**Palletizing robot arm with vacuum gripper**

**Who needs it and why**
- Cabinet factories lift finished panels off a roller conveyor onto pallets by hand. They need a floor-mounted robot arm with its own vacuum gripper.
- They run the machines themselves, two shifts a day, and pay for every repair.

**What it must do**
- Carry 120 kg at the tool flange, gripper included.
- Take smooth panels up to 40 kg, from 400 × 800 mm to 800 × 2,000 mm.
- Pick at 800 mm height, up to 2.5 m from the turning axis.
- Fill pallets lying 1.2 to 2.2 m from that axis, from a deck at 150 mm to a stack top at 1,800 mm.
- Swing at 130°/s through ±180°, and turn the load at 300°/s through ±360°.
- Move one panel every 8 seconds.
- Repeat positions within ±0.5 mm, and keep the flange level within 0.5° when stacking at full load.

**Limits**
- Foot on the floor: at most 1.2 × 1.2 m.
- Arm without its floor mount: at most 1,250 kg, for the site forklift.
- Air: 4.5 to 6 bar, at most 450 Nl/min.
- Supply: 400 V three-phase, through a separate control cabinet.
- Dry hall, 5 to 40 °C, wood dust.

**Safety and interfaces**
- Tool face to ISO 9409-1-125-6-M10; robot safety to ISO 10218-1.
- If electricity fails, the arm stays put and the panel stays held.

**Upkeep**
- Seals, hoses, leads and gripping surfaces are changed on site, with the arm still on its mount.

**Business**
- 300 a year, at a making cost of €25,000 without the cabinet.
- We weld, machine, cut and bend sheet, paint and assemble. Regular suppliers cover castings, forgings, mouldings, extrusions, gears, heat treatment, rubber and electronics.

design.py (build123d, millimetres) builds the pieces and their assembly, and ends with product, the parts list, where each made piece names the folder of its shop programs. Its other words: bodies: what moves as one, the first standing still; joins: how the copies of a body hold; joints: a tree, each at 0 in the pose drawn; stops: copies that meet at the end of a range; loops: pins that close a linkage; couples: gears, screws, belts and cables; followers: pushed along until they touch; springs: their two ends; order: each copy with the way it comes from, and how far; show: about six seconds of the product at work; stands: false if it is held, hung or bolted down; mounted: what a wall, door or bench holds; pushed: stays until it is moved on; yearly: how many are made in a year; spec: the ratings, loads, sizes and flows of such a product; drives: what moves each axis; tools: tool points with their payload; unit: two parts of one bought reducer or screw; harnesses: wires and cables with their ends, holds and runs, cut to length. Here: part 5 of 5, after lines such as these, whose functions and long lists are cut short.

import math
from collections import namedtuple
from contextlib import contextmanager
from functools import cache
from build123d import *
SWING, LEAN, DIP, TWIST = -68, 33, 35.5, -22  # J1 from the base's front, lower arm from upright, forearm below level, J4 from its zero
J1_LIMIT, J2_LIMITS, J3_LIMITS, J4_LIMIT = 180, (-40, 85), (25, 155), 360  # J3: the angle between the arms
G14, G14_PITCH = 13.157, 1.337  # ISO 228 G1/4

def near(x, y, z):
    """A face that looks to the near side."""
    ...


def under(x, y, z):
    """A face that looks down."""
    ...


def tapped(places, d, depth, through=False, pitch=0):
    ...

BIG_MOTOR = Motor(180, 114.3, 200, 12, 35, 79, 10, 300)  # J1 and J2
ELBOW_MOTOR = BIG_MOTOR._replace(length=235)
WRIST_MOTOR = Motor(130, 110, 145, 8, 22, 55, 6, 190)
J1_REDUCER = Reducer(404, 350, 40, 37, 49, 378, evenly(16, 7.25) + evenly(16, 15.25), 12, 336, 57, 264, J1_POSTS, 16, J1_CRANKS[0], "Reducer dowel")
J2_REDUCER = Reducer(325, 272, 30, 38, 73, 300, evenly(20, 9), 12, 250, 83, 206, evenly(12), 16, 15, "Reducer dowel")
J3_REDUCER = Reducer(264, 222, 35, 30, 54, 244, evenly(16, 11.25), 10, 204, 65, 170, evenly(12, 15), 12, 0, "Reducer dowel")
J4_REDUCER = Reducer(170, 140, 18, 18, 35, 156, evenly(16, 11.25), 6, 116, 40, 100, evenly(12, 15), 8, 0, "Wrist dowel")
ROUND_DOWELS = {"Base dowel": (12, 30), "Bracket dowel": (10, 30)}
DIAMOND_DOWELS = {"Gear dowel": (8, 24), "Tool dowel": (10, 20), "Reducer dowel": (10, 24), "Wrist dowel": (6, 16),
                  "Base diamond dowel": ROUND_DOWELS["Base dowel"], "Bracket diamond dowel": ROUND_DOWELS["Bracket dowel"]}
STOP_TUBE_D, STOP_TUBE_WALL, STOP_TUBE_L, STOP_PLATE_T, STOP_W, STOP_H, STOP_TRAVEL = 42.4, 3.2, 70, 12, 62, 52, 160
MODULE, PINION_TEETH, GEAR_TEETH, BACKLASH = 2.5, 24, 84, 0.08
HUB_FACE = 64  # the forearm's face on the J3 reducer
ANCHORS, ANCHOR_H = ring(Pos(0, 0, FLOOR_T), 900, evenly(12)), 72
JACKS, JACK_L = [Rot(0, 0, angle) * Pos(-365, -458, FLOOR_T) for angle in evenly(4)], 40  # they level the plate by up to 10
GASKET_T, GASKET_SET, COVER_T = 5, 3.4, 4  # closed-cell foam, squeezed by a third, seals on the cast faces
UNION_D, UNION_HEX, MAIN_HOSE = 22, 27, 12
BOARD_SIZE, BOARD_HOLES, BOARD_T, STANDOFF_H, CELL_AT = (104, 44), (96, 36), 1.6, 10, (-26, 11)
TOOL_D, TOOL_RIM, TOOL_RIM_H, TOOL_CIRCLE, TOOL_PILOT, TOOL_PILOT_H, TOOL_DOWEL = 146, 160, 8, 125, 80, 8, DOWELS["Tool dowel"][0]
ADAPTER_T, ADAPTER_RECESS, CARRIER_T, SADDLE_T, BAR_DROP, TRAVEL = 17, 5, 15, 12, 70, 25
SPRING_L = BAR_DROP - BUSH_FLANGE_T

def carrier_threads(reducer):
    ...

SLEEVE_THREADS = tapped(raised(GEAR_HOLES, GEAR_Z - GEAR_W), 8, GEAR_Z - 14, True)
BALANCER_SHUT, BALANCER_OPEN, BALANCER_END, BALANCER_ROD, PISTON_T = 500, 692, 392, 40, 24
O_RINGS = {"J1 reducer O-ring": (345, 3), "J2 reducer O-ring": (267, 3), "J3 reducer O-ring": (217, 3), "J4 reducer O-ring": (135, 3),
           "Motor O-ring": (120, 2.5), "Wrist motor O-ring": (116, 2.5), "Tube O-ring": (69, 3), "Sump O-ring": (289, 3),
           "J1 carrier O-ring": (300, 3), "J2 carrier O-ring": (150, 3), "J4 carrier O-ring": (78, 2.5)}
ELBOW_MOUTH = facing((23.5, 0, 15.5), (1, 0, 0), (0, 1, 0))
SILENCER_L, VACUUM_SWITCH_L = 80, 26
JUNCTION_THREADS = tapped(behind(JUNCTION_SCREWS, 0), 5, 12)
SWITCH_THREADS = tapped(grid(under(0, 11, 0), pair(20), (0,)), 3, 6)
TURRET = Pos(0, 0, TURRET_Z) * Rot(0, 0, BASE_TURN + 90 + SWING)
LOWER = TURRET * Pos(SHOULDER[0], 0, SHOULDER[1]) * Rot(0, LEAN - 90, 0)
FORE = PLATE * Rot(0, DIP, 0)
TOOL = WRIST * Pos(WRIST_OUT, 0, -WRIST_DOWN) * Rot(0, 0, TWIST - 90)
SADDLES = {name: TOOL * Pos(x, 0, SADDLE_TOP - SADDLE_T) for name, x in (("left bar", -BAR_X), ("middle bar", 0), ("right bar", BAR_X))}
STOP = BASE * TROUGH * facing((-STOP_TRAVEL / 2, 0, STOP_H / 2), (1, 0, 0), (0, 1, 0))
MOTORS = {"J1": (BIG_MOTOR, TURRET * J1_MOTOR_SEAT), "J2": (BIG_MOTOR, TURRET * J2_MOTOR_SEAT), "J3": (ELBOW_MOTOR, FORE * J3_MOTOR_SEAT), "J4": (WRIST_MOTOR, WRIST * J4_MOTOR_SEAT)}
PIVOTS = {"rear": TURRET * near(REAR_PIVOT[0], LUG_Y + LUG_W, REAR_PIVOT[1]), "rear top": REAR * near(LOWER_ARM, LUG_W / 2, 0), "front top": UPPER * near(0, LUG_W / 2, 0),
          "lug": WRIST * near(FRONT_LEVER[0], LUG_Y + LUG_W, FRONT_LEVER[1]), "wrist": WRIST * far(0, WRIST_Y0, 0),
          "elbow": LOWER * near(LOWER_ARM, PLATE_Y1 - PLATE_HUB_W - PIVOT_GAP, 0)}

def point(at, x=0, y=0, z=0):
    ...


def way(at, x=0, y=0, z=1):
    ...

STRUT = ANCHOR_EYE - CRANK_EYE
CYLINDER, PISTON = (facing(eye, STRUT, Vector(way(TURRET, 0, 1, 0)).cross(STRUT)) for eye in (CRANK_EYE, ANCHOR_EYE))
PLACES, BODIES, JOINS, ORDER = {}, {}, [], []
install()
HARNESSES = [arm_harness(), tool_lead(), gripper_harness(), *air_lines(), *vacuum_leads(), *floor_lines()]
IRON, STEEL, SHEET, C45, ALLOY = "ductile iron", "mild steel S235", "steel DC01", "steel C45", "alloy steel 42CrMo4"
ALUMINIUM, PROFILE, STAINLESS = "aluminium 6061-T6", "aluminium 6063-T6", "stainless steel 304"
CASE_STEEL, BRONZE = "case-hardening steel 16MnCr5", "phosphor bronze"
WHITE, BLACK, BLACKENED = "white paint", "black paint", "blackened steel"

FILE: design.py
MADE = [
    (IRON, WHITE, "Base, Turret, Link bracket, Lower arm, Forearm, Elbow plate, Rear link, Upper link, Wrist housing"),
    (STEEL, WHITE, "Floor plate, Column, Top plate, Gusset, Connector plate, Battery cover"),
    (STEEL, "dark grey paint", "Cable duct"),
    (STEEL, "zinc steel", "Trunk bracket"),
    (STEEL, BLACK, "Harness stay"),
    (STEEL, BLACKENED, "Stop tube, Stop plate"),
    (SHEET, WHITE, "Stop keeper"),
    (SHEET, "zinc steel", "Floor cover"),
    (SHEET, BLACK, "Harness plate, Hatch cover, Conduit guard"),
    (STAINLESS, STAINLESS, "Switch bracket, Sensor bracket, Outlet bracket, Exhaust grille, Pivot shim, Elbow shim"),
    (CASE_STEEL, "steel", "Centre gear, Pinion"),
    (ALLOY, "steel", "Link pin"),
    (ALLOY, WHITE, "Wrist shaft, Elbow shaft, Anchor pin"),
    (ALLOY, BLACKENED, "Crank pin"),
    (C45, BLACKENED, "Tool flange, Pinion washer, Pivot spacer"),
    (C45, "nickel", "Guide rod"),
    (BRONZE, "bronze", "Guide bush"),
    (C45, "zinc steel", "Stop disc, Cable tube"),
    (C45, WHITE, "Pivot cap, Elbow cap"),
    (ALUMINIUM, "aluminium", "Sump cover, Adapter block, Carrier plate, Long saddle, Short saddle"),
    (ALUMINIUM, "#2f6fc4 paint", "End cap, Exhaust cap"),
    (PROFILE, "aluminium", "Long bar, Short bar"),
    ("spring steel", BLACKENED, "Bar spring"),
    ("rubber NBR", "black rubber", "End gasket"),
    (ALUMINIUM, "black anodised aluminium", "Long restrictor, Short restrictor"),
    ("foam", "black rubber", "Long foam, Short foam, Connector gasket, Battery gasket"),
    ("FR4", "green plastic", "Battery board"),
]
RATIOS = {"J1": 36, "J2": 159, "J3": 145, "J4": 57}  # of the reducers; at full speed no motor passes 3000 rpm


def male(d, pitch, length):
    return [{"male": True, "d": d, "pitch": pitch, "from": [0, 0, 0], "to": [0, 0, -length]}]


def female(cut):
    return [{"male": False, "d": cut.d, "pitch": cut.pitch, "from": point(at), "to": point(at, z=-cut.depth)} for at in cut.places]


def unit(name, material, finish, grams, threads=None):
    return {"bought": name, "material": material, "finish": finish, "grams": grams, **({"threads": threads} if threads else {})}


def motor_pieces(name, motor, rating, kg):
    title = f"AC servo motor 400 V {rating}, 3000 rpm at most, flange {motor.flange}, with shaft oil seal, 24 V holding brake and safety-rated absolute encoder"
    shares = {"stator": 0.62, "rotor": 0.25, "brake": 0.11, "encoder": 0.02}
    return {f"{name} {part}": unit(title, "steel", "steel" if part == "rotor" else BLACK, round(1000 * kg * share),
                                   female(tapped([under(0, 0, -motor.reach)], 8, 20)) if part == "rotor" else None) for part, share in shares.items()}


def reducer_pieces(joint, reducer, rating, kgs):
    title = f"cycloidal reducer with main bearings and seals, {rating}, {RATIOS[joint]}:1"
    return {f"{joint} reducer case": unit(title, "steel", WHITE, round(1000 * kgs[0])),
            f"{joint} reducer carrier": unit(title, "steel", BLACKENED, round(1000 * kgs[1]), None if joint == "J1" else female(carrier_threads(reducer))),
            f"{joint} reducer input": unit(title, "steel", "steel", round(1000 * kgs[2]), female(SLEEVE_THREADS) if joint == "J1" else None)}


PIECES = {name: {"folder": name.lower().replace(" ", "_"), "material": material, "finish": finish} for material, finish, names in MADE for name in names.split(", ")}
PIECES |= {name: {"bought": f"ISO4762 {name.split()[-1]}", "finish": {"Screw": BLACKENED, "Painted": WHITE, "Bright": "zinc steel", "Earth": "zinc steel"}[name.split()[0]]} for name in PLACES if "crew M" in name}
PIECES |= {
    **motor_pieces("Main motor", BIG_MOTOR, "5.5 kW, 35 Nm and 21 A at 1500 rpm", 28),
    **motor_pieces("Elbow motor", ELBOW_MOTOR, "4.4 kW, 28 Nm and 17 A at 1500 rpm", 23),
    **motor_pieces("Wrist motor", WRIST_MOTOR, "1.5 kW, 9.5 Nm and 6 A at 1500 rpm", 8),
    **reducer_pieces("J1", J1_REDUCER, "hollow, 3100 Nm", (20, 46, 4)),
    **reducer_pieces("J2", J2_REDUCER, "4900 Nm", (17, 39, 1)),
    **reducer_pieces("J3", J3_REDUCER, "3100 Nm", (9, 22, 1)),
    **reducer_pieces("J4", J4_REDUCER, "410 Nm", (2.8, 3.9, 0.3)),
    "Balancer cylinder": unit("rechargeable nitrogen gas spring 22 kN, stroke 192, with charging and bleed valve, supplied empty", "steel", BLACK, 7900),
    "Balancer rod": unit("rechargeable nitrogen gas spring 22 kN, stroke 192, with charging and bleed valve, supplied empty", "steel", "chrome", 4500),
    "Balancer bush": unit("wrapped composite bush 40 x 44 x 50", "steel", "bronze", 101),
    "Link bearing cup": unit("taper roller bearing 32910, 50 x 72 x 15", "steel", "steel", 65),
    "Link bearing cone": unit("taper roller bearing 32910, 50 x 72 x 15", "steel", "steel", 125),
    "Elbow bearing cup": unit("taper roller bearing 32918, 90 x 125 x 23", "steel", "steel", 270),
    "Elbow bearing cone": unit("taper roller bearing 32918, 90 x 125 x 23", "steel", "steel", 560),
    "Link seal": unit("radial shaft seal 55 x 72 x 7, NBR", "rubber NBR", "black rubber", 22),
    "Elbow seal": unit("radial shaft seal 100 x 125 x 7, NBR", "rubber NBR", "black rubber", 55),
    "Tube seal": unit("radial shaft seal 70 x 90 x 7, NBR", "rubber NBR", "black rubber", 32),
    "Motor seal": unit("radial shaft seal 42 x 62 x 7, FKM", "rubber FKM", "black rubber", 22),

    "Wrist motor seal": unit("radial shaft seal 29 x 43 x 7, FKM", "rubber FKM", "black rubber", 12),
    **{name: {"bought": f"ORING {bore:g}x{cord:g}"} for name, (bore, cord) in O_RINGS.items()},
    **{name: {"bought": f"ISO2338 {d}x{length}"} for name, (d, length) in ROUND_DOWELS.items()},
    **{name: unit(f"diamond dowel pin {d} x {length} with an s6 shank, hardened and ground", "steel", "steel", round(0.005 * d * d * length, 1)) for name, (d, length) in DIAMOND_DOWELS.items()},
    "Jacking bolt": {"bought": f"ISO4017 M20x{JACK_L}"},
    "Anchor stud": unit("chemical anchor stud M20, its end above the floor", "steel", "zinc steel", 175, male(20, 2.5, ANCHOR_H)),
    "Anchor washer": {"bought": "ISO7089 M20"},
    "Anchor nut": {"bought": "ISO4032 M20"},
    "Earth lock washer": unit("serrated lock washer DIN6798 A6.4", "steel", "zinc steel", 0.35),
    "Set screw": {"bought": "ISO4026 M5x8"},
    "Countersunk screw": {"bought": "ISO10642 M5x12"},
    "Slot nut": unit("T-slot nut for profile, slot 8, M8, steel", "steel", "zinc steel", 12.6, female(tapped([Pos(0, 0, 1.2)], 8, 7.6))),
    "Eye bolt": unit("eye bolt DIN580 M16, 700 kg, steel C15E", "steel", WHITE, 273, male(16, 2, 27)),
    "Grease nipple": unit("grease nipple DIN71412 A M10x1", "steel", "zinc steel", 7, male(10, 1, 5.5)),
    "Grease plug": unit("taper screw plug DIN906 M10x1", "steel", "zinc steel", 4, male(10, 1, 8)),
    "Core plug": unit("snap-in cap for a hole of 60", "LDPE", "black plastic", 18),
    **dict.fromkeys(("Rear buffer", "Front buffer"), unit("polyurethane buffer block 76 x 60 x 36, 92 Shore A, on a steel plate", "TPU", "#d8d8d0 plastic", 300)),
    "Elbow buffer": unit("polyurethane buffer block 62 x 36 x 27 on a steel plate", "TPU", "black rubber", 110),
    "Trunk clamp": unit("split cable clamp 27, two screws M6", "PA6", "black plastic", 18),
    "Sleeve clamp": unit("split cable clamp 22, two screws M6", "PA6", "white plastic", 15),
    "Conduit clamp": unit("split conduit clamp 30, two screws M6", "PA6", "white plastic", 20),
    "Lead clip": unit("P-clip for a bundle of 10, screw M5", "PA6", "black plastic", 1),
    "Tie mount": unit("self-adhesive cable tie mount 19 x 19", "PA6", "white plastic", 1),
    "Standoff": unit("hexagon spacer M3 x 10, male and female", "brass", "brass", 2, male(3, 0.5, COVER_T) + female(tapped([Pos(0, 0, STANDOFF_H)], 3, 7))),
    "Power socket": unit("heavy-duty connector 16 B, EMC bulkhead housing with latches, 12 pins of 690 V 40 A and 12 of 400 V 10 A", "aluminium", "grey paint", 260),
    "Signal socket": unit("heavy-duty connector 10 B, bulkhead housing with latches and 42 pins, 250 V 10 A", "aluminium", "grey paint", 180),
    "Power hood": unit("heavy-duty connector 16 B, hood with EMC gland and 24 sockets", "aluminium", "grey paint", 340),
    "Signal hood": unit("heavy-duty connector 10 B, hood with EMC gland and 42 sockets", "aluminium", "grey paint", 230),
    "Bulkhead union": unit("push-in bulkhead union M22x1, 12 mm tube", "brass", "nickel", 64, male(UNION_D, 1, 20)),
    "Union nut": unit("lock nut M22x1", "brass", "nickel", 11, female(tapped([Pos(0, 0, 5)], UNION_D, 5, pitch=1))),
    "Tool socket": unit("M12 panel feed-through, 12 poles, M16x1.5", "brass", "nickel", 26, male(16, 1.5, 14)),
    "Socket nut": unit("lock nut M16x1.5", "brass", "nickel", 3, female(tapped([Pos(0, 0, 3)], 16, 3, pitch=1.5))),
    "Air elbow": unit("push-in elbow G1/4, 8 mm tube", "brass", "nickel", 24, male(G14, G14_PITCH, 7)),
    "Silencer": unit("open-bore silencer sleeve 22 x 16 x 80, porous", "HDPE", "black plastic", 9),
    "Vacuum switch": unit("screw-in vacuum switch M5, 0 to -1 bar, 24 V PNP, with lead", "PBT-GF30", "black plastic", 5, male(5, 0.8, 4)),
    "Port plug": unit("screw plug G1/4", "brass", "nickel", 6, male(G14, G14_PITCH, 7)),
    "Ejector": unit("multi-stage vacuum ejector cartridge, 4 to 6 bar, nozzle 1.6, takes 120 Nl/min, sucks 360 l/min, -750 mbar", "PA6", "black plastic", 30),
    "Valve block": unit("manifold with three 3/2 solenoid valves, normally open, 24 V 2 W", "aluminium", "#4d5654 paint", 720),
    "Junction box": unit("terminal box IP67 with seven M12 panel connectors on terminals, 24 V", "PC", "#dfe0d6 plastic", 290, female(JUNCTION_THREADS)),
    "Pressure switch": unit("digital pressure switch 0 to 1 MPa, 24 V", "PBT-GF30", "#dfe0d6 plastic", 45, female(SWITCH_THREADS)),
    "Panel sensor": unit("diffuse photoelectric sensor 24 V PNP", "PBT-GF30", "light grey plastic", 20),
}


def hinge(name, on, moves, at, limits=None, **more):
    return {"name": name, "type": "hinge", "on": on, "moves": moves, "at": point(at), "axis": way(at), **({"range": list(limits)} if limits else {}), **more}


def loop(first, second, at):
    return {"between": [first, second], "at": point(at), "axis": way(at)}


def drive(joint, motor, copy, rated, peak, speed):
    return {"joint": joint, "by": [f"{motor} stator-{copy}", f"{motor} rotor-{copy}"], "rated": rated, "peak": peak, "speed": speed, "brake": True}


def owned(name, body):
    return [(copy, PLACES[name][int(copy.rsplit("-", 1)[1]) - 1]) for copy in BODIES[body] if copy.startswith(f"{name}-")]


ELBOW_ANGLE = 90 + LEAN - DIP
J2_RANGE, J3_RANGE = [limit - LEAN for limit in J2_LIMITS], [ELBOW_ANGLE - limit for limit in J3_LIMITS[::-1]]

product = {
    "name": "Four-axis palletizing robot with foam vacuum gripper",
    "yearly": 300,
    "pieces": PIECES,
    "bodies": BODIES,
    "joins": JOINS,
    "joints": [
        hinge("J1", "base", "turret", TURRET, (-J1_LIMIT - SWING, J1_LIMIT - SWING)),
        # The controller also keeps the forearm between 20 degrees above level and 120 below, clear of the links' dead centres; here each range stands alone
        hinge("J2", "turret", "lower arm", LOWER * near(0, 0, 0), J2_RANGE, after={"J3": 20}),
        hinge("J3", "lower arm", "forearm", FORE * near(0, HUB_FACE, 0), J3_RANGE, after={"J2": 15}),
        hinge("J4", "wrist", "flange", TOOL, (-J4_LIMIT - TWIST, J4_LIMIT - TWIST)),
        hinge("rear link", "turret", "rear link", PIVOTS["rear"]),
        hinge("elbow plate", "lower arm", "elbow plate", PIVOTS["elbow"]),
        hinge("upper link", "elbow plate", "upper link", PIVOTS["front top"]),
        hinge("wrist", "forearm", "wrist", PIVOTS["wrist"]),
        hinge("balancer", "lower arm", "balancer cylinder", CYLINDER * near(0, 0, 0)),
        {"name": "balancer stroke", "type": "slide", "on": "balancer cylinder", "moves": "balancer rod", "at": point(CYLINDER, z=BALANCER_END), "axis": way(CYLINDER),
         "range": [round(length - STRUT.length, 2) for length in (BALANCER_SHUT, BALANCER_OPEN)]},
        hinge("centre gear", "turret", "centre gear", TURRET),
        {"name": "trailing stop", "type": "slide", "on": "base", "moves": "trailing stop", "at": point(STOP), "axis": way(STOP), "range": [0, STOP_TRAVEL]},
        # The J2 rotor runs in its stator on the turret; its turns count from the reducer's case on the lower arm, about the same axis
        *[hinge(f"{joint} rotor", body, f"{joint} rotor", MOTORS[joint][1]) for joint, body in zip(MOTORS, ("turret", "lower arm", "forearm", "wrist"))],
        *[{"name": body, "type": "slide", "on": "flange", "moves": body, "at": point(at), "axis": [0, 0, 1], "range": [0, TRAVEL]} for body, at in SADDLES.items()],
    ],
    "loops": [loop("rear link", "elbow plate", PIVOTS["rear top"]), loop("upper link", "wrist", PIVOTS["lug"]), loop("balancer rod", "turret", PISTON * near(0, 0, 0))],
    "couples": [
        *[{"follows": "centre gear" if joint == "J1" else f"{joint} rotor", "drive": joint, "ratio": ratio if joint == "J4" else -ratio,
           "between": [f"{joint} reducer input-1", f"{joint} reducer carrier-1"], "unit": True} for joint, ratio in RATIOS.items()],
        {"follows": "J1 rotor", "drive": "centre gear", "ratio": -GEAR_TEETH / PINION_TEETH, "between": ["Pinion-1", "Centre gear-1"]},
    ],
    "stops": [{"joint": body, "at": 0, "between": [owned("Stop disc", body)[0][0], "Carrier plate-1"]} for body in SADDLES]
    + [{"joint": body, "at": TRAVEL, "between": [saddle, f"Guide bush-{k}"]} for body, saddle, k in (("left bar", "Long saddle-1", 1), ("right bar", "Long saddle-2", 3), ("middle bar", "Short saddle-1", 5))]
    + [{"joint": "trailing stop", "at": end, "between": [f"Stop plate-{k}", "Base-1"]} for end, k in ((0, 2), (STOP_TRAVEL, 1))],
    "followers": [{"joint": "trailing stop", "between": [plate, "Turret-1"], "pushed": True} for plate, _ in owned("Stop plate", "trailing stop")],
    "springs": [{"copy": copy, "from": [body, point(at)], "to": ["flange", point(at, z=SPRING_L)]} for body in SADDLES for copy, at in owned("Bar spring", body)],
    # Rated: the motor's torque times the ratio at 80% efficiency, or the reducer's rating where that is less.
    # With a panel held, the controller keeps J1 to 80 degrees a second; the show runs empty.
    "drives": [drive("J1", "Main motor", 1, 3100, 7800, 130), drive("J2", "Main motor", 2, 4450, 11000, 110),
               drive("J3", "Elbow motor", 1, 3000, 7500, 120), drive("J4", "Wrist motor", 1, 410, 1000, 300)],
    "tools": [{"on": "Tool flange-1", "at": point(TOOL), "payload_kg": 120}],
    "harnesses": HARNESSES,
    "order": ORDER,
    "show": [
        {"move": {"J2": 8, "J3": 2}, "seconds": 0.7},
        {"move": {"J2": 8.4, "J3": 2, **dict.fromkeys(SADDLES, 15)}, "seconds": 0.3},
        {"move": {"J2": -22, "J3": -4, **dict.fromkeys(SADDLES, 0)}, "seconds": 0.9},
        {"move": {"J1": 100, "J2": -16, "J3": 28, "J4": 80}, "seconds": 1.3},
        {"move": {"J2": 18, "J3": 16}, "seconds": 0.8},
        {"move": {"J2": -16, "J3": 28}, "seconds": 0.7},
        {"move": {"J1": 0, "J2": 0, "J3": 0, "J4": 0}, "seconds": 1.3},
    ],
    "stands": False,
    "mounted": ["Floor plate-1", *[copy for copy, _ in owned("Anchor stud", "base")]],
    "spec": {
        "grams": 1000000 + 440000 + 25000,
        "loads": [{"on": "Tool flange-1", "newtons": 1180, "way": [0, 0, -1], "at": point(TOOL)}],
        "volts": 400,
        "mates": [["Tool flange-1", f"PCD {TOOL_CIRCLE}"]],
        "flows": [{"of": "air", "bar": 6, "in": point(elbow * ELBOW_MOUTH, z=-3), "out": point(silencer, z=SILENCER_L - 2), "bore": 1.5}
                  for elbow, silencer in zip(PLACES["Air elbow"], PLACES["Silencer"])],
    },
}
